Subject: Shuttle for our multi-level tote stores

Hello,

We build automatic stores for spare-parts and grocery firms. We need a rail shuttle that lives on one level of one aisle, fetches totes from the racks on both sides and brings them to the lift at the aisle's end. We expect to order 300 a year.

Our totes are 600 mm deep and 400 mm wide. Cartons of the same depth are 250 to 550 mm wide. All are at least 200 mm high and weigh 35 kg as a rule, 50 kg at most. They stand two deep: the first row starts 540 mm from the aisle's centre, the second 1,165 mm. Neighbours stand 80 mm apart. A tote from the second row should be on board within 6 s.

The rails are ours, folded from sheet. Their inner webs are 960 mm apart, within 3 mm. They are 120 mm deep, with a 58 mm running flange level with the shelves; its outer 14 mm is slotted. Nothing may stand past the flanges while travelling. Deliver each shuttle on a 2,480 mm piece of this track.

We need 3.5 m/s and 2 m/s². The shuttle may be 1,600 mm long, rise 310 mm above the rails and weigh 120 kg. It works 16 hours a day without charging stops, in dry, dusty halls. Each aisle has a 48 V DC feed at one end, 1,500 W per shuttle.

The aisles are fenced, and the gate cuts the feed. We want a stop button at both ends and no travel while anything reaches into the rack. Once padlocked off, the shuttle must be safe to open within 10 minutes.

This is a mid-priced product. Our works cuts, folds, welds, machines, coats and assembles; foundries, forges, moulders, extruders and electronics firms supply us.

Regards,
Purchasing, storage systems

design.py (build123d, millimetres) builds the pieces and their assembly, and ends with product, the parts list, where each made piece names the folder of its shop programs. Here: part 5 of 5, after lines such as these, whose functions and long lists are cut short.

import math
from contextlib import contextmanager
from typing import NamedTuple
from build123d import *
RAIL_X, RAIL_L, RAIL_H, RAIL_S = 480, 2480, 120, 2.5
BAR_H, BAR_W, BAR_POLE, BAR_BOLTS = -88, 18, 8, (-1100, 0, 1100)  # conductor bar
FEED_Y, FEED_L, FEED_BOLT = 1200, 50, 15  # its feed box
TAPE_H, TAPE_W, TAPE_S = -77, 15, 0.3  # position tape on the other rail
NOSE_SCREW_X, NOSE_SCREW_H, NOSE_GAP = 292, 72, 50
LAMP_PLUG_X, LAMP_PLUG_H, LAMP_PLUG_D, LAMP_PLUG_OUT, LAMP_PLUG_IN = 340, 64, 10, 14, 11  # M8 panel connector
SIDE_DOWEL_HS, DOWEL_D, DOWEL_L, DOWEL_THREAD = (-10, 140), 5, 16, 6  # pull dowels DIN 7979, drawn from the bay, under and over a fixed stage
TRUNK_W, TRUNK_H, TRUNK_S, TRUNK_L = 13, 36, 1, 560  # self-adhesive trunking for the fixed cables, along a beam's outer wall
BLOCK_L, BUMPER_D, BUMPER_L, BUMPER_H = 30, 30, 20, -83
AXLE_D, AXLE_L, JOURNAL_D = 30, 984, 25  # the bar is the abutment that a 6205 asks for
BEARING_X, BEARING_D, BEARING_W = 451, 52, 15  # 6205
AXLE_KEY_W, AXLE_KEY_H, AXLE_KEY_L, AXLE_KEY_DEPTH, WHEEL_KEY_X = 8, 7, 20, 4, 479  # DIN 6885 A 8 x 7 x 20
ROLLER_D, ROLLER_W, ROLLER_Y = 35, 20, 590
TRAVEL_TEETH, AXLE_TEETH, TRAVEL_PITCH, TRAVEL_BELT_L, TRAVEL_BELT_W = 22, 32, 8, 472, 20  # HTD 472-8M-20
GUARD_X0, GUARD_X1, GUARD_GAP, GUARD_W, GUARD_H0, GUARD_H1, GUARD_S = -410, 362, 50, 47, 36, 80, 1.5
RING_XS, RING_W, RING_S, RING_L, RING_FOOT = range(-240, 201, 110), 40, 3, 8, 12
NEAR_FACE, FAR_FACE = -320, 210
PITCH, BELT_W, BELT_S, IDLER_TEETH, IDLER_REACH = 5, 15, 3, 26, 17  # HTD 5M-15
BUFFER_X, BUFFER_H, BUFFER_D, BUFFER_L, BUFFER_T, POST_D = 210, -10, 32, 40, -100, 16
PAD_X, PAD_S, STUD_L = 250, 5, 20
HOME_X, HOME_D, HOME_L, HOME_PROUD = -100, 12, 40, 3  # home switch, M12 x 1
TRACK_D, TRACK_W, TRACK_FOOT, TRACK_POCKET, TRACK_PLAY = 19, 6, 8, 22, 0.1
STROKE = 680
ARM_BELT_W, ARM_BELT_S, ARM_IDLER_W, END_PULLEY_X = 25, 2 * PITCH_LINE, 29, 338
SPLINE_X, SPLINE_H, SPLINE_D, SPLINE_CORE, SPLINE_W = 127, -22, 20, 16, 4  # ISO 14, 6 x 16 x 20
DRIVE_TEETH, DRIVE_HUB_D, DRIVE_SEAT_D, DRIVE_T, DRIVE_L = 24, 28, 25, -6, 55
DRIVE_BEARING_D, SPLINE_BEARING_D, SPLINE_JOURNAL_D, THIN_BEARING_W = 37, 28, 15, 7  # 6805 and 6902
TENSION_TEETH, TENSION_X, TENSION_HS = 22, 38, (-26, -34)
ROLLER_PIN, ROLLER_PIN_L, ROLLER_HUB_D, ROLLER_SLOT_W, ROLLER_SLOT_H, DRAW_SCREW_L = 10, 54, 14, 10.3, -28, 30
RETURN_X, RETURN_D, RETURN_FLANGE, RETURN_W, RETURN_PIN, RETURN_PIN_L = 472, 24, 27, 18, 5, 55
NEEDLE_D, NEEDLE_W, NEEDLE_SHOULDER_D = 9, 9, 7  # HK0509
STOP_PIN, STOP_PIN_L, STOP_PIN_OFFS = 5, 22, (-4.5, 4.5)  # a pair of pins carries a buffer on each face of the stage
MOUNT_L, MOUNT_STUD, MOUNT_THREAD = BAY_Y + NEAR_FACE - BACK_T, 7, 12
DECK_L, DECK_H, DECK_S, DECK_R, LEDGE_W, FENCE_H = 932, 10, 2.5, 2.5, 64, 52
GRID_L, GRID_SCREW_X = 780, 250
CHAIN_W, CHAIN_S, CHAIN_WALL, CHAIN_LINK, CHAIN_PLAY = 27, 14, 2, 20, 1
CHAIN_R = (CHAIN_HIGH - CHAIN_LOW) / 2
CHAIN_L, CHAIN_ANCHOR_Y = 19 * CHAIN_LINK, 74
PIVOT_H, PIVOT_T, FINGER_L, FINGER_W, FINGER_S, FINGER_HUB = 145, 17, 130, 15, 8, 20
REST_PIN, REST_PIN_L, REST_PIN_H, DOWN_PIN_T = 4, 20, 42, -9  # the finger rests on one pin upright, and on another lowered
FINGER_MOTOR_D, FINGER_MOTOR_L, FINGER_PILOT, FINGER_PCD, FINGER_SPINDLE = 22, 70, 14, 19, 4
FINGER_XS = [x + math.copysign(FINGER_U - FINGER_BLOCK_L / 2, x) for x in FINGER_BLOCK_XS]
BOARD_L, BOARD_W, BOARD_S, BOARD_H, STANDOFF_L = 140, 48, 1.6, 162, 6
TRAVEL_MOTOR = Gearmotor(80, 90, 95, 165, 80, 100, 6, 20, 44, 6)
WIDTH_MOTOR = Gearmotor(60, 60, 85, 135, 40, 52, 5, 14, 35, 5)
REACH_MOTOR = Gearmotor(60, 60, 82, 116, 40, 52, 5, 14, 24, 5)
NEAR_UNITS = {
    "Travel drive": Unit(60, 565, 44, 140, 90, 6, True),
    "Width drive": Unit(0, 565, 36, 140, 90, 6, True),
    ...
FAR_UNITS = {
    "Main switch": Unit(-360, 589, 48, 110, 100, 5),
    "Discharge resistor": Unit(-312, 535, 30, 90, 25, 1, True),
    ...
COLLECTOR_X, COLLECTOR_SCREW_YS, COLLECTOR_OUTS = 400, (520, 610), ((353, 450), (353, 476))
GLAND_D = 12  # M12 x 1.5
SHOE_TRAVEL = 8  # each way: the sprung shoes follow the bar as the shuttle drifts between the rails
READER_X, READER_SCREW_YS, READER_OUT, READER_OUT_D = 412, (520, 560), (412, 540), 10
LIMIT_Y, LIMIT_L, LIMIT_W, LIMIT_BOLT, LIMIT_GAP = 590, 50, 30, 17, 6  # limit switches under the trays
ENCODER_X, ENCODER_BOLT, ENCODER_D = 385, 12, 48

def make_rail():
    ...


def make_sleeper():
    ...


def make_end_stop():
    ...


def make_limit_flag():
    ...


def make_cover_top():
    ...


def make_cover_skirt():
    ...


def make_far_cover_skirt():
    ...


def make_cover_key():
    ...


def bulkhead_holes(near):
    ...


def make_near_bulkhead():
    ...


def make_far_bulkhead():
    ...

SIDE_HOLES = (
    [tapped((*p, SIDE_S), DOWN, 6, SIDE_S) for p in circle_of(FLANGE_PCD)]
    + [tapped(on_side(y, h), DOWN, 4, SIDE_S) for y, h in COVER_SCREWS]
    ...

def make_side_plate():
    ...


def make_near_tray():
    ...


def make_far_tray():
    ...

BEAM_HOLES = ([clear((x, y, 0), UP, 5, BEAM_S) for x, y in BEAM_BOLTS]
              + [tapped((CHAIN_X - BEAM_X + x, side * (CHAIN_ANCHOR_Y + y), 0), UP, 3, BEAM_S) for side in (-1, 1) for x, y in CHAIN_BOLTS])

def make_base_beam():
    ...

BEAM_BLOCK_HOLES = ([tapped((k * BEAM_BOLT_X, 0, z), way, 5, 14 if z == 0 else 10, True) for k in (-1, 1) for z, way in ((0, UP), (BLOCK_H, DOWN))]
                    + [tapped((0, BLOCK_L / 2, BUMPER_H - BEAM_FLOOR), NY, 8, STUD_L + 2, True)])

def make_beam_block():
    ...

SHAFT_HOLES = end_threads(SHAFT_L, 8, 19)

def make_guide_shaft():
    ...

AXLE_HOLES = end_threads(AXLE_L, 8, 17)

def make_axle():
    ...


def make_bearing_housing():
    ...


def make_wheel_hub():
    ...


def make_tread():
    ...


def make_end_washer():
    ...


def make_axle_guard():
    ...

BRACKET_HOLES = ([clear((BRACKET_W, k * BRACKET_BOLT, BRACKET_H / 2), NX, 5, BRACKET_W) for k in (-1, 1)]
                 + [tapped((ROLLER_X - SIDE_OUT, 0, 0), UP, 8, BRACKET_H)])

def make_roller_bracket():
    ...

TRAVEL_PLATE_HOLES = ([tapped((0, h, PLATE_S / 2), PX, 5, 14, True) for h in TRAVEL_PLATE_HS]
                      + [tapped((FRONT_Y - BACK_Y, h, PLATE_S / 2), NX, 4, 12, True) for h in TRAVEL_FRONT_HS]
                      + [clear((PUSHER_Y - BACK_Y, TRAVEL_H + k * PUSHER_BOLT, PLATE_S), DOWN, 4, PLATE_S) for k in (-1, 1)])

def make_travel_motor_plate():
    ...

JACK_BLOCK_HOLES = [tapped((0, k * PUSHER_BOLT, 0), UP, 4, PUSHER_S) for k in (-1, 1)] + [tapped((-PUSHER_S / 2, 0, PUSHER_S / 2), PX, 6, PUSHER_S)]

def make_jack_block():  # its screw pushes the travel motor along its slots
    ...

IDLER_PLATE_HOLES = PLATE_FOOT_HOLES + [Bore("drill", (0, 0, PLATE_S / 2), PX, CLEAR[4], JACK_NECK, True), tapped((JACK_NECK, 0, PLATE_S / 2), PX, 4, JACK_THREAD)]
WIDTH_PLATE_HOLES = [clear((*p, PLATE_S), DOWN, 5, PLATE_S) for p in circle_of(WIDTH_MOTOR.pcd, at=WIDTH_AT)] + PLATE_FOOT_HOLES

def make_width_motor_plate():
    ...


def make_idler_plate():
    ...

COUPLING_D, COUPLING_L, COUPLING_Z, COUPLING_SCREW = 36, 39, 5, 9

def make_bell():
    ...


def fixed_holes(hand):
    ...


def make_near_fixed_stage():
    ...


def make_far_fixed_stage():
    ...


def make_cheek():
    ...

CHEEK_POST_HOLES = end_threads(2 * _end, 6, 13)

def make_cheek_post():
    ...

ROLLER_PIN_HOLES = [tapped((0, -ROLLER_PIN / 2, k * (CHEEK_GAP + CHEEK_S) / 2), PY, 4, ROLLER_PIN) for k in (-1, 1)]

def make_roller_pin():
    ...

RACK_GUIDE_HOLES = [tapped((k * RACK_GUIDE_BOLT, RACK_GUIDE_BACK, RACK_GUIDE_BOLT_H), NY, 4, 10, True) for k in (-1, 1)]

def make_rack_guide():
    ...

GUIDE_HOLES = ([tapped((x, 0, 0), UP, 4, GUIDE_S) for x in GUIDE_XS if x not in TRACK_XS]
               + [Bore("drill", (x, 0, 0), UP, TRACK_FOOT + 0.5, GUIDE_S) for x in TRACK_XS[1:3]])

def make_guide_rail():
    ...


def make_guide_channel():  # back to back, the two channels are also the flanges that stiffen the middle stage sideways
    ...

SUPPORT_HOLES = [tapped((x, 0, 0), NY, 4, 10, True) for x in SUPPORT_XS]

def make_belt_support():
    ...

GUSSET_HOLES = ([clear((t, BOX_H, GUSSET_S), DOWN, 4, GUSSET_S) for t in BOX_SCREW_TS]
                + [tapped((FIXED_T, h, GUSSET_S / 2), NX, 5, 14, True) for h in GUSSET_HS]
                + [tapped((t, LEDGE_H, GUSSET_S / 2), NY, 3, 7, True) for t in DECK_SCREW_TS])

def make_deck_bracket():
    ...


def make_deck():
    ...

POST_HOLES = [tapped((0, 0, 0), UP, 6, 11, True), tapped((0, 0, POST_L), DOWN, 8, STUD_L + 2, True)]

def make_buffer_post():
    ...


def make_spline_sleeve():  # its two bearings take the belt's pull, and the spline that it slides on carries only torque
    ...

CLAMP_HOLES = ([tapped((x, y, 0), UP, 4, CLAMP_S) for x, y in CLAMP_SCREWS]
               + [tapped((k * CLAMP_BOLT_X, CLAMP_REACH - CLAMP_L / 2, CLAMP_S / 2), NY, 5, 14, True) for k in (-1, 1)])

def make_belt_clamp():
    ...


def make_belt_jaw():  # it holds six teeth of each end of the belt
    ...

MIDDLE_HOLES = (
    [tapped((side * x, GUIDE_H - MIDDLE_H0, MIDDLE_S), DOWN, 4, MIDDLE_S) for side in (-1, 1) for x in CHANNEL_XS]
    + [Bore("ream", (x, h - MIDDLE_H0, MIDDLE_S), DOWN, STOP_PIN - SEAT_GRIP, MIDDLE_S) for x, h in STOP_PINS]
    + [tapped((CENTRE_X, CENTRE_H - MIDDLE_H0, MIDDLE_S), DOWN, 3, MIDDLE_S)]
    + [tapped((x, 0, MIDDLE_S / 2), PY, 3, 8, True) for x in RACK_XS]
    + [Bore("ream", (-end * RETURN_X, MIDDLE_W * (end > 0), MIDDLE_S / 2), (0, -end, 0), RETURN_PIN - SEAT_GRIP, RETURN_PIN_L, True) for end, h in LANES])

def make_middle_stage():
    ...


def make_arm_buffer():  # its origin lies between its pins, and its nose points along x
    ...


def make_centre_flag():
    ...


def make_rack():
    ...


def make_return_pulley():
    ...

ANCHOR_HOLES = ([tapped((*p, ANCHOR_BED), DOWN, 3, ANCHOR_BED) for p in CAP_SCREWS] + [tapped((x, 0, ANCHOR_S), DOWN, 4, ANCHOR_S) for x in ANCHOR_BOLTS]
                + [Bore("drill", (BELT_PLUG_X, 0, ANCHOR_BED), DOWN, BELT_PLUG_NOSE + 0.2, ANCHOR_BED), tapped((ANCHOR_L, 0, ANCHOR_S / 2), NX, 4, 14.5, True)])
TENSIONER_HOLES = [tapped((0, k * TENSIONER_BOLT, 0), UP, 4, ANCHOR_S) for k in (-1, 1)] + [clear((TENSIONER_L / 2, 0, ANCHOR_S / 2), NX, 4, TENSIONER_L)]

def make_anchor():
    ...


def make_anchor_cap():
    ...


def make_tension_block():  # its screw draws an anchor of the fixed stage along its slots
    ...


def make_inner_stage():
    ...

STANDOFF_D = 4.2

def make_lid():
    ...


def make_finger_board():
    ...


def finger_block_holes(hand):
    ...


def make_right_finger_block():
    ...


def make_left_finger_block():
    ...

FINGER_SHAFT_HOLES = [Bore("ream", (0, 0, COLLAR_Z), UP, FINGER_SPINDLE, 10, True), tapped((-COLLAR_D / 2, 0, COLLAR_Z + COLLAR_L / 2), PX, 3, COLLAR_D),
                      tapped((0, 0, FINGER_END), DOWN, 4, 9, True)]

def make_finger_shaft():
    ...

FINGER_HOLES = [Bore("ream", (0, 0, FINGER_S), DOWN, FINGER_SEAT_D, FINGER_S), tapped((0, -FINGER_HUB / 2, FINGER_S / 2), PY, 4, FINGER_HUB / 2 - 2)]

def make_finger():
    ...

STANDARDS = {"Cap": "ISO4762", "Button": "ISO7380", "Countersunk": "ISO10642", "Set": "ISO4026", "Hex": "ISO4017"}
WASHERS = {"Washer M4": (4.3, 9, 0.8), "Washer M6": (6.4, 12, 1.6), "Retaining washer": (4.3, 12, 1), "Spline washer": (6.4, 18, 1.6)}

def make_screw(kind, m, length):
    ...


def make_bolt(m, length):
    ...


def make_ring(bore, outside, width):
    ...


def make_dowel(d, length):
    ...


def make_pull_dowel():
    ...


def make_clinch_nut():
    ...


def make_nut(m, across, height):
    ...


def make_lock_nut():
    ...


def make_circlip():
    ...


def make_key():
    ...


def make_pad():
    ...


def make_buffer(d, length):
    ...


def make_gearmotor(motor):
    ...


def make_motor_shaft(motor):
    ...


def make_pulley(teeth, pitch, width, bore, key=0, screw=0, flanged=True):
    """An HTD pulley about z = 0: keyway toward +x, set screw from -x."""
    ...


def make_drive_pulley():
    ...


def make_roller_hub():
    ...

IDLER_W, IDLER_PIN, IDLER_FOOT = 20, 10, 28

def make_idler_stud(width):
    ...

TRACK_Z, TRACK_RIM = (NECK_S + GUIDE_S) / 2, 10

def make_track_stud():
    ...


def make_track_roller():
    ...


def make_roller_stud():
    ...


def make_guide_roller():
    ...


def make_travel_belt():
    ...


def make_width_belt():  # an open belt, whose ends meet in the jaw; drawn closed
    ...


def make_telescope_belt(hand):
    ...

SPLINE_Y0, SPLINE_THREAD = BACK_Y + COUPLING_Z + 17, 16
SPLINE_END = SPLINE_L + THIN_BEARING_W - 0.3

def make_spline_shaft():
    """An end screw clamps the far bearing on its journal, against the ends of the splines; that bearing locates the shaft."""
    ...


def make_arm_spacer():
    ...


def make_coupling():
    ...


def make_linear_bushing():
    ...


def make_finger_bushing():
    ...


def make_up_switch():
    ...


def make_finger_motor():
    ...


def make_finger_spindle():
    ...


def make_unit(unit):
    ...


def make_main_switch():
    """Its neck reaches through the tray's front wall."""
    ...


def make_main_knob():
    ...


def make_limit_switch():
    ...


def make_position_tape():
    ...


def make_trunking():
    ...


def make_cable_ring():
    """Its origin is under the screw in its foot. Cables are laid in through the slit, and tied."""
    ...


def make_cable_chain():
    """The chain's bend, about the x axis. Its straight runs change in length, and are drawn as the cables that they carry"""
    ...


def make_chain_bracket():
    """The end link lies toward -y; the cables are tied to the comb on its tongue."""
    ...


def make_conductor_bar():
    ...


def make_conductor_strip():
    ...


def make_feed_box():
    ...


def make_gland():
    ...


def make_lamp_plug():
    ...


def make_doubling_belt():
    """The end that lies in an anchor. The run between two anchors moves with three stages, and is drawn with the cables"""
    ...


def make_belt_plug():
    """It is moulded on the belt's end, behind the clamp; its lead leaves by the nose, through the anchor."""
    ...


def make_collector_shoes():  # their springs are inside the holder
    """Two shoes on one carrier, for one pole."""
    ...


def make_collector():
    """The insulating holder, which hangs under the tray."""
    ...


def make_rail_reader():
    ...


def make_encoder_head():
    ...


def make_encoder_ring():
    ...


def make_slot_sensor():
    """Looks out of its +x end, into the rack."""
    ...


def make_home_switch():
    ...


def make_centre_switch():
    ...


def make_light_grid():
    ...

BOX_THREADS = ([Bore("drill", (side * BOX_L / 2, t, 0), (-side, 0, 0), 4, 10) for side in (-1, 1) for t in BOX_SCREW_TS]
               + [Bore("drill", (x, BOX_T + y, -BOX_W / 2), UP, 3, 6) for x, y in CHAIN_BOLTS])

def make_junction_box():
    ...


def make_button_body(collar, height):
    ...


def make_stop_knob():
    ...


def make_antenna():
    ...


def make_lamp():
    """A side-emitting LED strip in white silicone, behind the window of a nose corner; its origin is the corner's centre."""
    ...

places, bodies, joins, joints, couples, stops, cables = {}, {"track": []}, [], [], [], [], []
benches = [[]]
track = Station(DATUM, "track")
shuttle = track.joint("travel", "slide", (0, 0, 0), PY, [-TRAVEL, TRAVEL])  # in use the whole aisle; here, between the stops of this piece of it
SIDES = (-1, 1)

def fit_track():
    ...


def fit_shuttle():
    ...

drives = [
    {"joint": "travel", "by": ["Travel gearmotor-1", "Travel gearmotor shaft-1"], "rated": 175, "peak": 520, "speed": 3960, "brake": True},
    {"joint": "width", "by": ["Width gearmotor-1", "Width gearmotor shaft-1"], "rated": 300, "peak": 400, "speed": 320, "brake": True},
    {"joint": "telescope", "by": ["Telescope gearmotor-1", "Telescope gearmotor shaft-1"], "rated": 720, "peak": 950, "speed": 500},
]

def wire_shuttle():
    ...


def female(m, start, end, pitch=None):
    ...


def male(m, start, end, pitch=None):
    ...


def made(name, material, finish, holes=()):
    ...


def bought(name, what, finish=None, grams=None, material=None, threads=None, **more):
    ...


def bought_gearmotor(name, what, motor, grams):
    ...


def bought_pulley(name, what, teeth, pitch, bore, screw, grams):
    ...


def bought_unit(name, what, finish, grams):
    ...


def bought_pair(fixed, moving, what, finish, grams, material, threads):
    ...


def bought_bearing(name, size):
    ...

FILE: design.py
def piece_list():
    plate, sheet, extrusion, acetal = "aluminium 6061-T6", "aluminium 5052-H32", "aluminium 6063-T6", "acetal (POM)"
    orange, alu, black, blue = "#ff7d14 paint", "aluminium", "#1c1c1e plastic", "#1f3274 paint"
    hard = "bearing steel 100Cr6"
    stud = [female(6, (0, 0, 0), (0, 0, 12))]
    stop = "emergency stop button 22 mm, two NC contacts, 24 V 2 A"
    finger_motor = "DC motor 22 mm, 24 V 6 W 0.5 A, with Hall encoder and 104:1 planetary gearbox"
    bar, collector = "two-pole conductor bar 48 V DC 100 A", f"double current collector, two poles, 48 V 50 A, with sprung copper-graphite shoes that give {SHOE_TRAVEL} mm each way"
    main = "lockable main switch 60 V DC 63 A, two poles and a changeover contact"
    flat_belt = "conductive flat belt 15 x 1, polyurethane on four steel cords with copper cores, 480 N, 24 V 4 A, made up with moulded plugs"
    panel = [male(22, (0, 0, 0), (0, 0, -16), 1)]
    entries = [
        made("Rail", "galvanised steel DX51D", "zinc steel"),
        made("Sleeper", "mild steel S235", blue),
        made("End stop", "mild steel S235", blue),
        made("Limit flag", "mild steel S235", blue),
        made("Cover top", "steel DC01", orange),
        made("Cover skirt", "steel DC01", orange),
        made("Far cover skirt", "steel DC01", orange),
        made("Cover key", acetal, black),
        made("Near bulkhead", plate, orange, bulkhead_holes(True)),
        made("Far bulkhead", plate, orange, bulkhead_holes(False)),
        made("Side plate", plate, "black anodised aluminium", SIDE_HOLES),
        made("Near tray", sheet, alu),
        made("Far tray", sheet, alu),
        made("Base beam", extrusion, alu, BEAM_HOLES),
        made("Beam block", plate, alu, BEAM_BLOCK_HOLES),
        made("Guide shaft", "hardened shaft steel", "steel", SHAFT_HOLES),
        made("Axle", "steel C45", "blackened steel", AXLE_HOLES),
        made("Bearing housing", plate, "black anodised aluminium"),
        made("Wheel hub", plate, alu),
        made("Tread", "TPU", "#8a5250 rubber"),
        made("End washer", "mild steel S235", "zinc steel"),
        made("Axle guard", sheet, alu),
        made("Roller bracket", plate, alu, BRACKET_HOLES),
        made("Travel motor plate", plate, alu, TRAVEL_PLATE_HOLES),
        made("Jack block", plate, alu, JACK_BLOCK_HOLES),
        made("Width motor plate", plate, alu, WIDTH_PLATE_HOLES),
        made("Idler plate", plate, alu, IDLER_PLATE_HOLES),
        made("Bell", plate, alu),
        made("Near fixed stage", plate, alu, fixed_holes(-1)),
        made("Far fixed stage", plate, alu, fixed_holes(1)),
        made("Cheek", plate, "black anodised aluminium"),
        made("Cheek post", plate, alu, CHEEK_POST_HOLES),
        made("Roller pin", "steel C45", "blackened steel", ROLLER_PIN_HOLES),
        made("Rack guide", plate, "dark grey anodised aluminium", RACK_GUIDE_HOLES),
        made("Guide rail", acetal, black, GUIDE_HOLES),
        made("Belt support", plate, "dark grey anodised aluminium", SUPPORT_HOLES),
        made("Deck bracket", plate, alu, GUSSET_HOLES),
        made("Deck", "stainless steel 304", "stainless steel"),
        made("Buffer post", plate, alu, POST_HOLES),
        made("Spline sleeve", "phosphor bronze", "bronze"),
        made("Belt clamp", plate, alu, CLAMP_HOLES),
        made("Belt jaw", plate, alu),
        made("Middle stage", plate, alu, MIDDLE_HOLES),
        made("Arm buffer", "TPU", "#d9b23c rubber"),
        made("Rack", acetal, "white plastic"),
        made("Centre flag", "mild steel S235", "zinc steel"),
        made("Return pulley", "steel C45", "blackened steel"),
        made("Anchor", "mild steel S235", "zinc steel", ANCHOR_HOLES),
        made("Anchor cap", "mild steel S235", "zinc steel"),
        made("Tension block", plate, alu, TENSIONER_HOLES),
        made("Inner stage", extrusion, alu),
        made("Lid", sheet, alu),
        made("Finger board", "FR4", "green plastic"),
        made("Right finger block", plate, alu, finger_block_holes(1)),
        made("Left finger block", plate, alu, finger_block_holes(-1)),
        made("Finger shaft", "alloy steel 42CrMo4", "blackened steel", FINGER_SHAFT_HOLES),
        made("Finger", "structural steel S355", "blackened steel", FINGER_HOLES),
        bought_gearmotor("Travel gearmotor", "servomotor 48 V 750 W 20 A, 3000 rpm, with absolute encoder, 24 V holding brake and 3:1 planetary gearbox", TRAVEL_MOTOR, 5200),
        bought_gearmotor("Width gearmotor", "servomotor 48 V 200 W 6 A, 3000 rpm, with absolute encoder, 24 V holding brake and 20:1 planetary gearbox", WIDTH_MOTOR, 2450),
        bought_gearmotor("Telescope gearmotor", "servomotor 48 V 400 W 11 A, 3000 rpm, with absolute encoder and 12:1 planetary gearbox", REACH_MOTOR, 2400),
        bought("Finger gearmotor", finger_motor, "#2a2c30 paint", 90, "steel C45", [female(2, (k * FINGER_PCD / 2, 0, 0), (k * FINGER_PCD / 2, 0, -5)) for k in SIDES]),
        bought("Finger gearmotor shaft", finger_motor, "steel", None, "steel C45"),
        bought("Finger bushing", "flanged bronze bushing 10 x 13 x 25, with graphite plugs", "bronze", 12, "phosphor bronze"),
        bought("Up switch", "inductive proximity sensor, smooth barrel 4 x 26, 5 V, NPN, 1.5 mm on steel", "stainless steel", 3, "stainless steel 304"),
        bought_bearing("Axle bearing", 6205),
        bought_bearing("Pulley bearing", 6805),
        bought_bearing("Spline bearing", 6902),
        bought("Needle bearing", "drawn cup needle roller bearing HK0509", "steel", 2, hard),
        bought("Linear bushing", "flanged linear ball bushing LMK20LUU, sealed", "steel", 260, hard),
        bought("Spline shaft", "spline shaft ISO 14, 6 x 16 x 20, cut to length, with a journal 15 h6 and an M6 end thread", "steel", None, "steel C45",
               [female(6, (0, 0, SPLINE_END), (0, 0, SPLINE_END - SPLINE_THREAD))]),
        bought("Guide channel", "C-section guide rail 24 x 11.8 for track rollers of 19, hardened, cut to length with lead-ins", "zinc steel", None, "steel C45"),
        bought_pair("Track roller stud", "Track roller", "sealed track roller 19 x 6 on a tapped stud, with ball bearings, 800 N", "steel", (3, 9), hard,
                    [female(4, (0, 0, 0), (0, 0, TRACK_Z + TRACK_W / 2))]),
        bought("Coupling", "jaw coupling 36 mm, with a keyed bore 14 and a splined bore 6 x 16 x 20", alu, 85, plate,
               [female(5, (0, COUPLING_D / 2, z), (0, d / 2, z)) for z, d in ((COUPLING_SCREW, SPLINE_D), (COUPLING_L - COUPLING_SCREW, REACH_MOTOR.shaft))]),
        bought_pulley("Axle pulley", "timing pulley HTD 32-8M-20, bore 30", AXLE_TEETH, TRAVEL_PITCH, AXLE_D, 5, 330),
        bought_pulley("Motor pulley", "timing pulley HTD 22-8M-20 without flanges, bore 20", TRAVEL_TEETH, TRAVEL_PITCH, TRAVEL_MOTOR.shaft, 5, 150),
        bought_pulley("Width pulley", "timing pulley HTD 26-5M-15, bore 14", IDLER_TEETH, PITCH, WIDTH_MOTOR.shaft, 4, 60),
        bought("Drive pulley", "timing pulley HTD 24-5M-25 with hub, without flanges, bore 25 H7", "blackened steel", None, "steel C45"),
        bought_pair("Width idler stud", "Width idler", "idler pulley HTD 26-5M-15 on a stud, with ball bearings", alu, (25, 70), plate, stud),
        bought_pair("Toothed idler stud", "Toothed idler", "idler pulley HTD 26-5M-25 on a stud, with ball bearings", alu, (25, 95), plate, stud),
        bought_pair("Tension roller hub", "Tension roller", "idler pulley HTD 22-5M-25 without flanges, with ball bearings, bore 10", alu, (22, 60), plate, None),
        bought_pair("Guide roller stud", "Guide roller", f"polyurethane guide roller {ROLLER_D} x {ROLLER_W} on an M8 stud, with ball bearings", "#8a5250 plastic", (25, 45), "TPU", [male(8, (0, 0, 0), (0, 0, 16))]),
        bought("Travel belt", "timing belt HTD 472-8M-20", "black rubber", 55, "rubber CR"),
        bought("Width belt", "open timing belt HTD 5M-15, polyurethane with steel cords, cut to 373 teeth", "black rubber", 115, "rubber"),
        bought("Near telescope belt", "double-sided timing belt HTD 1540-D5M-25, polyurethane with high-flex steel cords", "black rubber", 180, "rubber"),
        bought("Far telescope belt", "double-sided timing belt HTD 1540-D5M-25, polyurethane with high-flex steel cords", "black rubber", 180, "rubber"),
        bought("Key", "parallel key DIN 6885 A 8 x 7 x 20", "steel", None, "steel C45"),
        bought("Circlip", "circlip DIN 471 25 x 1.2", "blackened steel", None, "spring steel", flexible=True),
        bought("Stop pin", f"hardened dowel pin ISO 8734, {STOP_PIN} m6 x {STOP_PIN_L}", "steel", None, hard),
        bought("Pulley pin", f"hardened pull dowel with an M3 end thread, {RETURN_PIN} h6 x {RETURN_PIN_L}", "steel", None, hard),
        bought("Rest pin", f"hardened dowel pin ISO 8734, {REST_PIN} m6 x {REST_PIN_L}", "steel", None, hard),
        bought("Dowel", f"hardened pull dowel DIN 7979 with an M3 end thread, {DOWEL_D} m6 x {DOWEL_L}", "steel", None, hard),
        bought("Washer M4", "ISO7089 M4"),
        bought("Washer M6", "ISO7089 M6"),
        bought("Retaining washer", "large washer ISO 7093, 4.3 x 12 x 1", "zinc steel", None, "mild steel S235"),
        bought("Spline washer", "large washer ISO 7093, 6.4 x 18 x 1.6", "zinc steel", None, "mild steel S235"),
        bought("Lock nut", "ISO7040 M6"),
        bought("Clinch nut", "CLINCH M4"),
        bought("Standoff", f"STANDOFF M3x{STANDOFF_L}"),
        bought("Nose spacer", "hexagon spacer M4 x 50, tapped", "zinc steel", None, "free-cutting steel 11SMnPb30", [female(4, (0, 0, 0), (0, 0, NOSE_GAP))]),
        bought("Guard spacer", "hexagon spacer M5 x 50, tapped", "zinc steel", None, "free-cutting steel 11SMnPb30", [female(5, (0, 0, 0), (0, 0, GUARD_GAP))]),
        bought("Arm spacer", "hexagon spacer M6 x 20, with stud and tapped hole", "zinc steel", None, "free-cutting steel 11SMnPb30",
               [male(6, (0, 0, 0), (0, 0, -MOUNT_STUD)), female(6, (0, 0, MOUNT_L), (0, 0, MOUNT_L - MOUNT_THREAD))]),
        bought("Stop pad", "FOOT 20x5"),
        bought("Buffer", "polyurethane buffer 32 x 40 with M8 stud", "#d9b23c plastic", 45, "TPU", [male(8, (0, 0, 0), (0, 0, -STUD_L))]),
        bought("Bumper", "rubber buffer 30 x 20 with M8 stud", "black rubber", 28, "rubber NR", [male(8, (0, 0, 0), (0, 0, -STUD_L))]),
        bought_unit("Travel drive", "servo drive 48 V, 25 A (60 A peak), with safe torque off, brake output and braking chopper", "#33363b paint", 620),
        bought_unit("Width drive", "servo drive 48 V, 12 A (30 A peak), with safe torque off and brake output", "#33363b paint", 420),
        bought_unit("Telescope drive", "servo drive 48 V, 12 A (30 A peak), with safe torque off", "#33363b paint", 420),
        bought_unit("Distribution block", "two-pole distribution terminal block 80 A", "grey plastic", 110),
        bought_unit("Contactor", "DC contactor 48 V 80 A, coil 24 V", "#d8d8d4 plastic", 300),
        bought_unit("Fuse holder", "two-pole fuse holder with fuses 58 V DC 40 A, and a tap fused with 1 A", black, 70),
        bought_unit("Blocking diode", "blocking diode module 60 V 80 A, two-pole, on a heat sink", alu, 140),
        bought_unit("Feed monitor", "DC voltage monitoring relay 48 V, two channels, with force-guided contacts", "#e6c01e plastic", 130),
        bought_unit("Main switch", main, "grey plastic", 350),
        bought("Main knob", main, "#d3222a plastic", 25, "PA6"),
        bought_unit("Discharge resistor", "discharge resistor 10 ohm 100 W, aluminium housed, for 30 kJ", alu, 130),
        bought_unit("Braking resistor", "braking resistor 3 ohm 100 W, aluminium housed, with thermal cut-out", alu, 300),
        bought_unit("Terminal module", "terminal module 24 V with safe inputs, outputs limited to 0.5 A each, through terminals, CAN, and a gateway to RS-485", "#3d8a4e plastic", 160),
        bought_unit("Capacitor module", "supercapacitor module 54 V 20 F, with balancing, precharge and fuse", "#24457e paint", 2600),
        bought_unit("Converter", "DC-DC converter 48 V to 24 V 240 W", alu, 480),
        bought_unit("Controller", "programmable controller 24 V 8 W, with CAN, RS-485, Ethernet and encoder input", "#55595f plastic", 450),
        bought_unit("Safety relay", "programmable safety relay 24 V 6 W, two channels, with delayed outputs and safe speed monitoring", "#e6c01e plastic", 330),
        bought_unit("Branch fuses", "electronic fuse module 24 V, five channels, set to 2, 2, 4, 3 and 3 A", "grey plastic", 130),
        bought_unit("Finger relay", "safety output relay 24 V 6 A, two paths, each with two force-guided contacts in series, and a feedback contact", "#e6c01e plastic", 150),
        bought_unit("Radio", "industrial wireless client 24 V 5 W", "#55595f paint", 260),
        bought("Conductor bar", bar, "#b5402e plastic", None, "PVC", [female(4, (0, y, 0), (11, y, 0)) for y in BAR_BOLTS]),
        bought("Conductor strip", bar, "copper", None, "copper"),
        bought("Feed box", "power inlet 48 V DC 100 A, the end feed of the conductor bar", "grey plastic", 90, "PA6", [female(4, (0, k * FEED_BOLT, 0), (11, k * FEED_BOLT, 0)) for k in SIDES]),
        bought("Doubling belt", flat_belt, "#5fae7a rubber", None, "TPU"),
        bought("Belt plug", flat_belt, black, 2, "PA6"),
        bought("Cable chain", f"cable chain {CHAIN_W} x {CHAIN_S}, bend radius {CHAIN_R:g}, {CHAIN_L // CHAIN_LINK} links", black, 75, "PA6-GF30"),
        bought("Chain bracket", f"end bracket with strain relief comb, for a cable chain {CHAIN_W} x {CHAIN_S}", black, 5, "PA6-GF30"),
        bought("Trunking", f"self-adhesive cable trunking {TRUNK_W} x {TRUNK_H}", black, None, "PVC"),
        bought("Cable ring", f"cable routing ring {RING_W} x {RING_W}, with screw foot", black, 6, "PA6"),
        bought("Position tape", f"self-adhesive code tape {TAPE_W} wide, absolute", "white plastic", 14, "PET"),
        bought("Limit switch", "inductive safety sensor 24 V, two channels, 12 mm on steel", "#e6c01e plastic", 70, "PA6",
               [female(4, (0, k * LIMIT_BOLT, 0), (0, k * LIMIT_BOLT, -9)) for k in SIDES]),
        bought("Gland", f"GLAND M{GLAND_D}"),
        bought("Gland nut", f"ISO4035 M{GLAND_D}x1.5"),
        bought("Lamp plug", "M8 panel connector with its plug, 24 V 3 A", "nickel", 9, "brass C360", [male(LAMP_PLUG_D, (0, 0, 0), (0, 0, -LAMP_PLUG_IN), 0.75)]),
        bought("Plug nut", f"ISO4035 M{LAMP_PLUG_D}x0.75"),
        bought("Collector shoes", collector, "copper", 80, "copper"),
        bought("Collector", collector, "#22382b plastic", 260, "PA6-GF30",
               [female(4, (0, y - COLLECTOR_SCREW_YS[0], 0), (0, y - COLLECTOR_SCREW_YS[0], -9)) for y in COLLECTOR_SCREW_YS]),
        bought("Rail reader", "optical reader 24 V for the position tape on the rail", black, 60, "ABS", [female(4, (0, y - READER_SCREW_YS[0], 0), (0, y - READER_SCREW_YS[0], -9)) for y in READER_SCREW_YS]),
        bought("Encoder head", "read head 24 V of a magnetic ring encoder", black, 30, "PA6", [female(4, (0, 0, k * ENCODER_BOLT), (0, 10, k * ENCODER_BOLT)) for k in SIDES]),
        bought("Encoder ring", "magnetic pole ring, bore 30", "#3a3a3c paint", 70, plate, [female(5, (-ENCODER_D / 2, 0, 0), (-AXLE_D / 2, 0, 0))]),
        bought("Slot scanner", "laser distance sensor 24 V 1 W", "#b9ad2a plastic", 60, "ABS"),
        bought("Slot sensor", "diffuse photocell 24 V 1 W", "#34373a plastic", 50, "ABS"),
        bought("Home switch", "inductive proximity sensor M12 x 1, 24 V, 4 mm on any metal", "nickel", 25, "brass C360", [male(HOME_D, (0, 0, 0), (0, 0, -HOME_L))]),
        bought("Switch nut", f"ISO4035 M{HOME_D}x1"),
        bought("Centre switch", "flat inductive proximity sensor 24 V, flush, PNP normally open, 4 mm on steel and 1.6 mm on aluminium", "#d98a1e plastic", 20, "PA6"),
        bought("Light grid", "four-beam light grid sensor bar 24 V", black, 150, plate, [female(3, (k * GRID_SCREW_X, 0, 0), (k * GRID_SCREW_X, 7, 0)) for k in SIDES]),
        bought("Junction box", "junction box with terminals, 24 V 6 A", black, 45, "PA6", [female(h.d, h.at, Vector(h.at) + Vector(h.into) * h.depth) for h in BOX_THREADS]),
        bought("Stop button", stop, "chrome", 45, "brass C360", panel),
        bought("Stop knob", stop, "#d3222a plastic", 8, "PC"),
        bought("Start button", "push button 22 mm, stainless, 24 V 2 A", "stainless steel", 40, "stainless steel 304", panel),
        bought("Panel nut", "panel nut M22 x 1", "nickel", 6, "brass C360", [female(22, (0, 0, 0), (0, 0, 4), 1)]),
        bought("Antenna", "stub antenna 2.4 and 5 GHz with M6 panel stud", black, 10, "ABS", [male(6, (0, 0, 0), (0, 0, -9))]),
        bought("Antenna nut", "ISO4035 M6"),
        bought("Lamp", "side-emitting LED strip 24 V 2 W in white silicone", "white plastic", 25, "silicone"),
    ]
    for name in places:
        kind, _, size = name.partition(" screw ")
        if size:
            entries.append(bought(name, f"{STANDARDS[kind]} {size}", "zinc steel" if kind == "Hex" or name == "Countersunk screw M4x8" else "blackened steel"))
    return {name: entry for some in entries for name, entry in some.items()}


def fingers(k, angle):
    return {f"{tag} finger {k}": angle for tag in ("near", "far")}


def copies(name, piece):
    return [piece.moved(place) for place in places[name]]


if __name__ == "__main__":
    fit_track()

    fit_shuttle()
    wire_shuttle()
    assembly = Compound(children=[
        *copies("Sleeper", make_sleeper()),  # Sleeper
        *copies("Rail", make_rail()),  # Rail
        *copies("Washer M6", make_ring(*WASHERS["Washer M6"])),  # Washer M6
        *copies("Lock nut", make_lock_nut()),  # Lock nut
        *copies("End stop", make_end_stop()),  # End stop
        *copies("Limit flag", make_limit_flag()),  # Limit flag
        *copies("Position tape", make_position_tape()),  # Position tape
        *copies("Near bulkhead", make_near_bulkhead()),  # Near bulkhead
        *copies("Cover key", make_cover_key()),  # Cover key
        *copies("Cable ring", make_cable_ring()),  # Cable ring
        *copies("Guide shaft", make_guide_shaft()),  # Guide shaft
        *copies("Width motor plate", make_width_motor_plate()),  # Width motor plate
        *copies("Width gearmotor", make_gearmotor(WIDTH_MOTOR)),  # Width gearmotor
        *copies("Width gearmotor shaft", make_motor_shaft(WIDTH_MOTOR)),  # Width gearmotor shaft
        *copies("Width pulley", make_pulley(IDLER_TEETH, PITCH, IDLER_W, WIDTH_MOTOR.shaft, WIDTH_MOTOR.key, 4)),  # Width pulley
        *copies("Telescope gearmotor", make_gearmotor(REACH_MOTOR)),  # Telescope gearmotor
        *copies("Telescope gearmotor shaft", make_motor_shaft(REACH_MOTOR)),  # Telescope gearmotor shaft
        *copies("Coupling", make_coupling()),  # Coupling
        *copies("Bell", make_bell()),  # Bell
        *copies("Travel motor plate", make_travel_motor_plate()),  # Travel motor plate
        *copies("Travel gearmotor", make_gearmotor(TRAVEL_MOTOR)),  # Travel gearmotor
        *copies("Travel gearmotor shaft", make_motor_shaft(TRAVEL_MOTOR)),  # Travel gearmotor shaft
        *copies("Jack block", make_jack_block()),  # Jack block
        *copies("Motor pulley", make_pulley(TRAVEL_TEETH, TRAVEL_PITCH, 26, TRAVEL_MOTOR.shaft, TRAVEL_MOTOR.key, 5, flanged=False)),  # Motor pulley
        *copies("Side plate", make_side_plate()),  # Side plate
        *copies("Bearing housing", make_bearing_housing()),  # Bearing housing
        *copies("Roller bracket", make_roller_bracket()),  # Roller bracket
        *copies("Guide roller stud", make_roller_stud()),  # Guide roller stud
        *copies("Guide roller", make_guide_roller()),  # Guide roller
        *copies("Dowel", make_pull_dowel()),  # Dowel
        *copies("Axle", make_axle()),  # Axle
        *copies("Key", make_key()),  # Key
        *copies("Axle pulley", make_pulley(AXLE_TEETH, TRAVEL_PITCH, 26, AXLE_D, AXLE_KEY_W, 5)),  # Axle pulley
        *copies("Travel belt", make_travel_belt()),  # Travel belt
        *copies("Axle bearing inner ring", make_ring(JOURNAL_D, 33.6, BEARING_W)),  # Axle bearing inner ring
        *copies("Axle bearing outer ring", make_ring(33.7, BEARING_D, BEARING_W)),  # Axle bearing outer ring
        *copies("Wheel hub", make_wheel_hub()),  # Wheel hub
        *copies("Tread", make_tread()),  # Tread
        *copies("End washer", make_end_washer()),  # End washer
        *copies("Axle guard", make_axle_guard()),  # Axle guard
        *copies("Clinch nut", make_clinch_nut()),  # Clinch nut
        *copies("Guard spacer", make_nut(5, 8, GUARD_GAP)),  # Guard spacer
        *copies("Near fixed stage", make_near_fixed_stage()),  # Near fixed stage
        *copies("Guide rail", make_guide_rail()),  # Guide rail
        *copies("Track roller stud", make_track_stud()),  # Track roller stud
        *copies("Track roller", make_track_roller()),  # Track roller
        *copies("Pulley bearing inner ring", make_ring(DRIVE_SEAT_D, 28.8, THIN_BEARING_W)),  # Pulley bearing inner ring
        *copies("Pulley bearing outer ring", make_ring(28.9, DRIVE_BEARING_D, THIN_BEARING_W)),  # Pulley bearing outer ring
        *copies("Retaining washer", make_ring(*WASHERS["Retaining washer"])),  # Retaining washer
        *copies("Spline sleeve", make_spline_sleeve()),  # Spline sleeve
        *copies("Drive pulley", make_drive_pulley()),  # Drive pulley
        *copies("Circlip", make_circlip()),  # Circlip
        *copies("Cheek post", make_cheek_post()),  # Cheek post
        *copies("Toothed idler stud", make_idler_stud(ARM_IDLER_W)),  # Toothed idler stud
        *copies("Toothed idler", make_pulley(IDLER_TEETH, PITCH, ARM_IDLER_W, IDLER_PIN)),  # Toothed idler
        *copies("Roller pin", make_roller_pin()),  # Roller pin
        *copies("Tension roller hub", make_roller_hub()),  # Tension roller hub
        *copies("Tension roller", make_pulley(TENSION_TEETH, PITCH, ARM_IDLER_W, ROLLER_HUB_D, flanged=False)),  # Tension roller
        *copies("Belt support", make_belt_support()),  # Belt support
        *copies("Near telescope belt", make_telescope_belt(-1)),  # Near telescope belt
        *copies("Cheek", make_cheek()),  # Cheek
        *copies("Rack guide", make_rack_guide()),  # Rack guide
        *copies("Deck bracket", make_deck_bracket()),  # Deck bracket
        *copies("Junction box", make_junction_box()),  # Junction box
        *copies("Buffer post", make_buffer_post()),  # Buffer post
        *copies("Buffer", make_buffer(BUFFER_D, BUFFER_L)),  # Buffer
        *copies("Centre switch", make_centre_switch()),  # Centre switch
        *copies("Deck", make_deck()),  # Deck
        *copies("Light grid", make_light_grid()),  # Light grid
        *copies("Middle stage", make_middle_stage()),  # Middle stage
        *copies("Rack", make_rack()),  # Rack
        *copies("Centre flag", make_centre_flag()),  # Centre flag
        *copies("Guide channel", make_guide_channel()),  # Guide channel
        *copies("Stop pin", make_dowel(STOP_PIN, STOP_PIN_L)),  # Stop pin
        *copies("Arm buffer", make_arm_buffer()),  # Arm buffer
        *copies("Return pulley", make_return_pulley()),  # Return pulley
        *copies("Needle bearing", make_ring(RETURN_PIN + 0.03, NEEDLE_D, NEEDLE_W)),  # Needle bearing
        *copies("Pulley pin", make_dowel(RETURN_PIN, RETURN_PIN_L)),  # Pulley pin
        *copies("Anchor", make_anchor()),  # Anchor
        *copies("Doubling belt", make_doubling_belt()),  # Doubling belt
        *copies("Belt plug", make_belt_plug()),  # Belt plug
        *copies("Anchor cap", make_anchor_cap()),  # Anchor cap
        *copies("Washer M4", make_ring(*WASHERS["Washer M4"])),  # Washer M4
        *copies("Tension block", make_tension_block()),  # Tension block
        *copies("Inner stage", make_inner_stage()),  # Inner stage
        *copies("Right finger block", make_right_finger_block()),  # Right finger block
        *copies("Finger bushing", make_finger_bushing()),  # Finger bushing
        *copies("Rest pin", make_dowel(REST_PIN, REST_PIN_L)),  # Rest pin
        *copies("Up switch", make_up_switch()),  # Up switch
        *copies("Finger gearmotor", make_finger_motor()),  # Finger gearmotor
        *copies("Finger gearmotor shaft", make_finger_spindle()),  # Finger gearmotor shaft
        *copies("Finger shaft", make_finger_shaft()),  # Finger shaft
        *copies("Finger", make_finger()),  # Finger
        *copies("Left finger block", make_left_finger_block()),  # Left finger block
        *copies("Lid", make_lid()),  # Lid
        *copies("Standoff", make_ring(3, STANDOFF_D, STANDOFF_L)),  # Standoff
        *copies("Finger board", make_finger_board()),  # Finger board
        *copies("Arm spacer", make_arm_spacer()),  # Arm spacer
        *copies("Spline shaft", make_spline_shaft()),  # Spline shaft
        *copies("Far fixed stage", make_far_fixed_stage()),  # Far fixed stage
        *copies("Far telescope belt", make_telescope_belt(1)),  # Far telescope belt
        *copies("Chain bracket", make_chain_bracket()),  # Chain bracket
        *copies("Linear bushing", make_linear_bushing()),  # Linear bushing
        *copies("Belt clamp", make_belt_clamp()),  # Belt clamp
        *copies("Far bulkhead", make_far_bulkhead()),  # Far bulkhead
        *copies("Idler plate", make_idler_plate()),  # Idler plate
        *copies("Width idler stud", make_idler_stud(IDLER_W)),  # Width idler stud
        *copies("Width idler", make_pulley(IDLER_TEETH, PITCH, IDLER_W, IDLER_PIN)),  # Width idler
        *copies("Spline bearing inner ring", make_ring(SPLINE_JOURNAL_D, 19.2, THIN_BEARING_W)),  # Spline bearing inner ring
        *copies("Spline bearing outer ring", make_ring(19.3, SPLINE_BEARING_D, THIN_BEARING_W)),  # Spline bearing outer ring
        *copies("Stop pad", make_pad()),  # Stop pad
        *copies("Home switch", make_home_switch()),  # Home switch
        *copies("Switch nut", make_nut(HOME_D, 18, 6)),  # Switch nut
        *copies("Encoder head", make_encoder_head()),  # Encoder head
        *copies("Slot scanner", make_slot_sensor()),  # Slot scanner
        *copies("Slot sensor", make_slot_sensor()),  # Slot sensor
        *copies("Encoder ring", make_encoder_ring()),  # Encoder ring
        *copies("Spline washer", make_ring(*WASHERS["Spline washer"])),  # Spline washer
        *copies("Width belt", make_width_belt()),  # Width belt
        *copies("Belt jaw", make_belt_jaw()),  # Belt jaw
        *copies("Near tray", make_near_tray()),  # Near tray
        *copies("Lamp plug", make_lamp_plug()),  # Lamp plug
        *copies("Plug nut", make_nut(LAMP_PLUG_D, 16, 5)),  # Plug nut
        *copies("Collector shoes", make_collector_shoes()),  # Collector shoes
        *copies("Collector", make_collector()),  # Collector
        *copies("Gland", make_gland()),  # Gland
        *copies("Gland nut", make_nut(GLAND_D, 18, 6)),  # Gland nut
        *copies("Limit switch", make_limit_switch()),  # Limit switch
        *copies("Nose spacer", make_nut(4, 7, NOSE_GAP)),  # Nose spacer
        *copies("Beam block", make_beam_block()),  # Beam block
        *copies("Bumper", make_buffer(BUMPER_D, BUMPER_L)),  # Bumper
        *copies("Travel drive", make_unit(NEAR_UNITS["Travel drive"])),  # Travel drive
        *copies("Width drive", make_unit(NEAR_UNITS["Width drive"])),  # Width drive
        *copies("Telescope drive", make_unit(NEAR_UNITS["Telescope drive"])),  # Telescope drive
        *copies("Distribution block", make_unit(NEAR_UNITS["Distribution block"])),  # Distribution block
        *copies("Contactor", make_unit(NEAR_UNITS["Contactor"])),  # Contactor
        *copies("Fuse holder", make_unit(NEAR_UNITS["Fuse holder"])),  # Fuse holder
        *copies("Blocking diode", make_unit(NEAR_UNITS["Blocking diode"])),  # Blocking diode
        *copies("Braking resistor", make_unit(NEAR_UNITS["Braking resistor"])),  # Braking resistor
        *copies("Feed monitor", make_unit(NEAR_UNITS["Feed monitor"])),  # Feed monitor
        *copies("Terminal module", make_unit(NEAR_UNITS["Terminal module"])),  # Terminal module
        *copies("Far tray", make_far_tray()),  # Far tray
        *copies("Rail reader", make_rail_reader()),  # Rail reader
        *copies("Main switch", make_main_switch()),  # Main switch
        *copies("Main knob", make_main_knob()),  # Main knob
        *copies("Discharge resistor", make_unit(FAR_UNITS["Discharge resistor"])),  # Discharge resistor
        *copies("Capacitor module", make_unit(FAR_UNITS["Capacitor module"])),  # Capacitor module
        *copies("Converter", make_unit(FAR_UNITS["Converter"])),  # Converter
        *copies("Controller", make_unit(FAR_UNITS["Controller"])),  # Controller
        *copies("Safety relay", make_unit(FAR_UNITS["Safety relay"])),  # Safety relay
        *copies("Branch fuses", make_unit(FAR_UNITS["Branch fuses"])),  # Branch fuses
        *copies("Finger relay", make_unit(FAR_UNITS["Finger relay"])),  # Finger relay
        *copies("Radio", make_unit(FAR_UNITS["Radio"])),  # Radio
        *copies("Base beam", make_base_beam()),  # Base beam
        *copies("Trunking", make_trunking()),  # Trunking
        *copies("Cable chain", make_cable_chain()),  # Cable chain
        *copies("Cover skirt", make_cover_skirt()),  # Cover skirt
        *copies("Far cover skirt", make_far_cover_skirt()),  # Far cover skirt
        *copies("Cover top", make_cover_top()),  # Cover top
        *copies("Lamp", make_lamp()),  # Lamp
        *copies("Stop button", make_button_body(29, 8)),  # Stop button
        *copies("Stop knob", make_stop_knob()),  # Stop knob
        *copies("Panel nut", make_nut(22, 25, 4)),  # Panel nut
        *copies("Start button", make_button_body(25, 3)),  # Start button
        *copies("Antenna", make_antenna()),  # Antenna
        *copies("Antenna nut", make_nut(6, 10, 3.2)),  # Antenna nut
        *copies("Conductor strip", make_conductor_strip()),  # Conductor strip
        *copies("Conductor bar", make_conductor_bar()),  # Conductor bar
        *copies("Feed box", make_feed_box()),  # Feed box
        *copies("Button screw M3x6", make_screw("Button", 3, 6)),  # Button screw M3x6
        *copies("Button screw M3x8", make_screw("Button", 3, 8)),  # Button screw M3x8
        *copies("Button screw M3x12", make_screw("Button", 3, 12)),  # Button screw M3x12
        *copies("Button screw M4x8", make_screw("Button", 4, 8)),  # Button screw M4x8
        *copies("Button screw M4x10", make_screw("Button", 4, 10)),  # Button screw M4x10
        *copies("Button screw M4x12", make_screw("Button", 4, 12)),  # Button screw M4x12
        *copies("Button screw M4x16", make_screw("Button", 4, 16)),  # Button screw M4x16
        *copies("Button screw M4x20", make_screw("Button", 4, 20)),  # Button screw M4x20
        *copies("Button screw M5x10", make_screw("Button", 5, 10)),  # Button screw M5x10
        *copies("Button screw M5x16", make_screw("Button", 5, 16)),  # Button screw M5x16
        *copies("Button screw M5x20", make_screw("Button", 5, 20)),  # Button screw M5x20
        *copies("Button screw M6x16", make_screw("Button", 6, 16)),  # Button screw M6x16
        *copies("Cap screw M2x16", make_screw("Cap", 2, 16)),  # Cap screw M2x16
        *copies("Cap screw M3x12", make_screw("Cap", 3, 12)),  # Cap screw M3x12
        *copies("Cap screw M4x12", make_screw("Cap", 4, 12)),  # Cap screw M4x12
        *copies("Cap screw M4x30", make_screw("Cap", 4, 30)),  # Cap screw M4x30
        *copies("Cap screw M5x10", make_screw("Cap", 5, 10)),  # Cap screw M5x10
        *copies("Cap screw M5x16", make_screw("Cap", 5, 16)),  # Cap screw M5x16
        *copies("Cap screw M5x30", make_screw("Cap", 5, 30)),  # Cap screw M5x30
        *copies("Cap screw M6x16", make_screw("Cap", 6, 16)),  # Cap screw M6x16
        *copies("Cap screw M8x20", make_screw("Cap", 8, 20)),  # Cap screw M8x20
        *copies("Countersunk screw M3x8", make_screw("Countersunk", 3, 8)),  # Countersunk screw M3x8
        *copies("Countersunk screw M4x8", make_screw("Countersunk", 4, 8)),  # Countersunk screw M4x8
        *copies("Countersunk screw M4x10", make_screw("Countersunk", 4, 10)),  # Countersunk screw M4x10
        *copies("Countersunk screw M4x12", make_screw("Countersunk", 4, 12)),  # Countersunk screw M4x12
        *copies("Countersunk screw M4x16", make_screw("Countersunk", 4, 16)),  # Countersunk screw M4x16
        *copies("Hex screw M4x16", make_bolt(4, 16)),  # Hex screw M4x16
        *copies("Hex screw M5x20", make_bolt(5, 20)),  # Hex screw M5x20
        *copies("Hex screw M5x65", make_bolt(5, 65)),  # Hex screw M5x65
        *copies("Hex screw M6x16", make_bolt(6, 16)),  # Hex screw M6x16
        *copies("Hex screw M6x20", make_bolt(6, 20)),  # Hex screw M6x20
        *copies("Set screw M3x4", make_screw("Set", 3, 4)),  # Set screw M3x4
        *copies("Set screw M4x5", make_screw("Set", 4, 5)),  # Set screw M4x5
        *copies("Set screw M4x10", make_screw("Set", 4, 10)),  # Set screw M4x10
        *copies("Set screw M4x20", make_screw("Set", 4, 20)),  # Set screw M4x20
        *copies("Set screw M5x8", make_screw("Set", 5, 8)),  # Set screw M5x8
        *copies("Set screw M5x10", make_screw("Set", 5, 10)),  # Set screw M5x10
        *copies("Set screw M6x25", make_screw("Set", 6, 25)),  # Set screw M6x25
    ])

    product = {
        "name": "Multi-level tote shuttle on its rails",
        "yearly": 300,
        "pieces": piece_list(),
        "bodies": bodies,
        "joins": joins,
        "joints": joints,  # belts and arms run unguarded, in an aisle that is fenced and interlocked
        "couples": couples,
        "stops": stops,
        "drives": drives,
        # The decks carry the tote; the arms only drag it over the shelf.
        "tools": [{"on": "Deck-1", "at": shuttle.point((0, NEAR_FACE + LEDGE_W / 2, DECK_H)), "payload_kg": 35},
                  *[{"on": f"Inner stage-{k}", "at": shuttle.point((FINGER_XS[-1], face, PIVOT_H)), "payload_kg": 0} for k, face in ((1, NEAR_FACE), (2, FAR_FACE))]],
        "carries": [{"on": ["Deck-1", "Deck-2"], "newtons": 490}],
        # Supply rails and what hangs on them; all is extra-low voltage, and nothing needs an earth:
        # 48 V DC, 40 A: feed box > conductor bar > collector > fuse > feed monitor (1 A tap), and > blocking diode > left beam > main switch > capacitor module, converter,
        # and back through the left beam > contactor > distribution block. The diode keeps the capacitor off the shoes and the bar.
        # Each pole is a core of its own: 10 mm2 in the trunking (45 A with all four loaded), 6 mm2 in the open housings (54 A).
        # Turned off and padlocked on the far nose, the main switch parts all of these and lays the capacitor on the discharge resistor (under 5 V in 8 minutes).
        #   Travel drive (25 A, 60 A peak) > travel motor and its 24 V brake, orange cable; encoder, green cable; chopper > braking resistor.
        #   Width drive (12 A, 30 A peak) > width motor and its 24 V brake; telescope drive (the same) > its motor; orange cables; encoders, green cables.
        # 24 V DC, 10 A: converter > branch fuses, and nothing else. A short trips its own branch, and the others stay up:
        #   2 A > safety relay: far stop button and limit switch, rail reader, axle encoder, far centre switch; it hands the position on to the controller.
        #   2 A > controller: radio, home switch, slot scanner, slot sensor, far start button, lamps and light grid; CAN through the right beam; RS-485 to the far arm.
        #   4 A > right beam > terminal module: CAN, brake supply and safe torque off to the three drives, contactor coil, feed monitor, near buttons, limit switch,
        #   lamps, light grid and centre switch; RS-485 to the near arm.
        #   3 A > finger relay > left chain > far arm's fingers. 3 A > finger relay > right beam > through terminals > near arm's fingers.
        #   Cable chains: the fingers' 24 V and the light grid on the left; RS-485 and the centre switch on the right > junction boxes of the far arm (6 A).
        #   Junction boxes: light grid, centre switch, and the plugs of the doubling belts, whose cords (4 A) carry 24 V, 0 V and RS-485 to the finger board.
        #   Finger board (24 V 2.5 A, 5 V logic): four DRV8871 bridges, limited to 0.53 A each > four finger gearmotors; their Hall encoders and up switches.
        # Interlocks: the telescope runs only while each finger is seen upright, or lies on its lower pin. The safety relay lets the travel drive run
        # only while both centre switches see their flags; a middle stage that is out, a dead switch and a pulled plug all read as no flag.
        # An inner stage left out by a broken doubling belt does not: the light barriers that must see it are still to be designed.
        # Stop circuit: both stop buttons, both limit switches, overspeed (the limit falls to 0.4 m/s toward the aisle's ends), and the feed monitor,
        # which drops when the aisle's gate switches the bar off > safety relay. It drops the finger relay at once, which cuts all eight fingers (stop category 0);
        # their gearboxes keep them where they are, and after a reset they find their up switches again. The three servo drives brake along a ramp
        # on the capacitor's charge (stop category 1); at standstill, or after 2 s, it takes off their torque, drops both brakes and opens the contactor.
        "cables": cables,
        "tolerances": {"together": [["Near bulkhead", "Side plate"], ["Far bulkhead", "Side plate"]]},  # their dowel holes; the plates are marked and stay a set
        "order": benches[0],
        "show": [
            {"move": {"travel": 300, "width": -88}, "seconds": 1},  # 21 clear of each side of a 400 tote
            {"move": {"telescope": STROKE}, "seconds": 1.3},
            {"move": fingers(4, 90), "seconds": 0.3},
            {"move": {"telescope": 0}, "seconds": 1.3},
            {"move": {"travel": -300} | fingers(1, 90), "seconds": 1.1},
            {"move": {"telescope": -STROKE / 2} | fingers(1, 0), "seconds": 0.7},
            {"move": {"telescope": 0} | fingers(4, 0), "seconds": 0.7},
            {"move": {"travel": 0, "width": 0}, "seconds": 0.8},
        ],
        "spec": {"grams": 131000, "size": [None, RAIL_L, None], "volts": 48, "watts": 1500},
    }
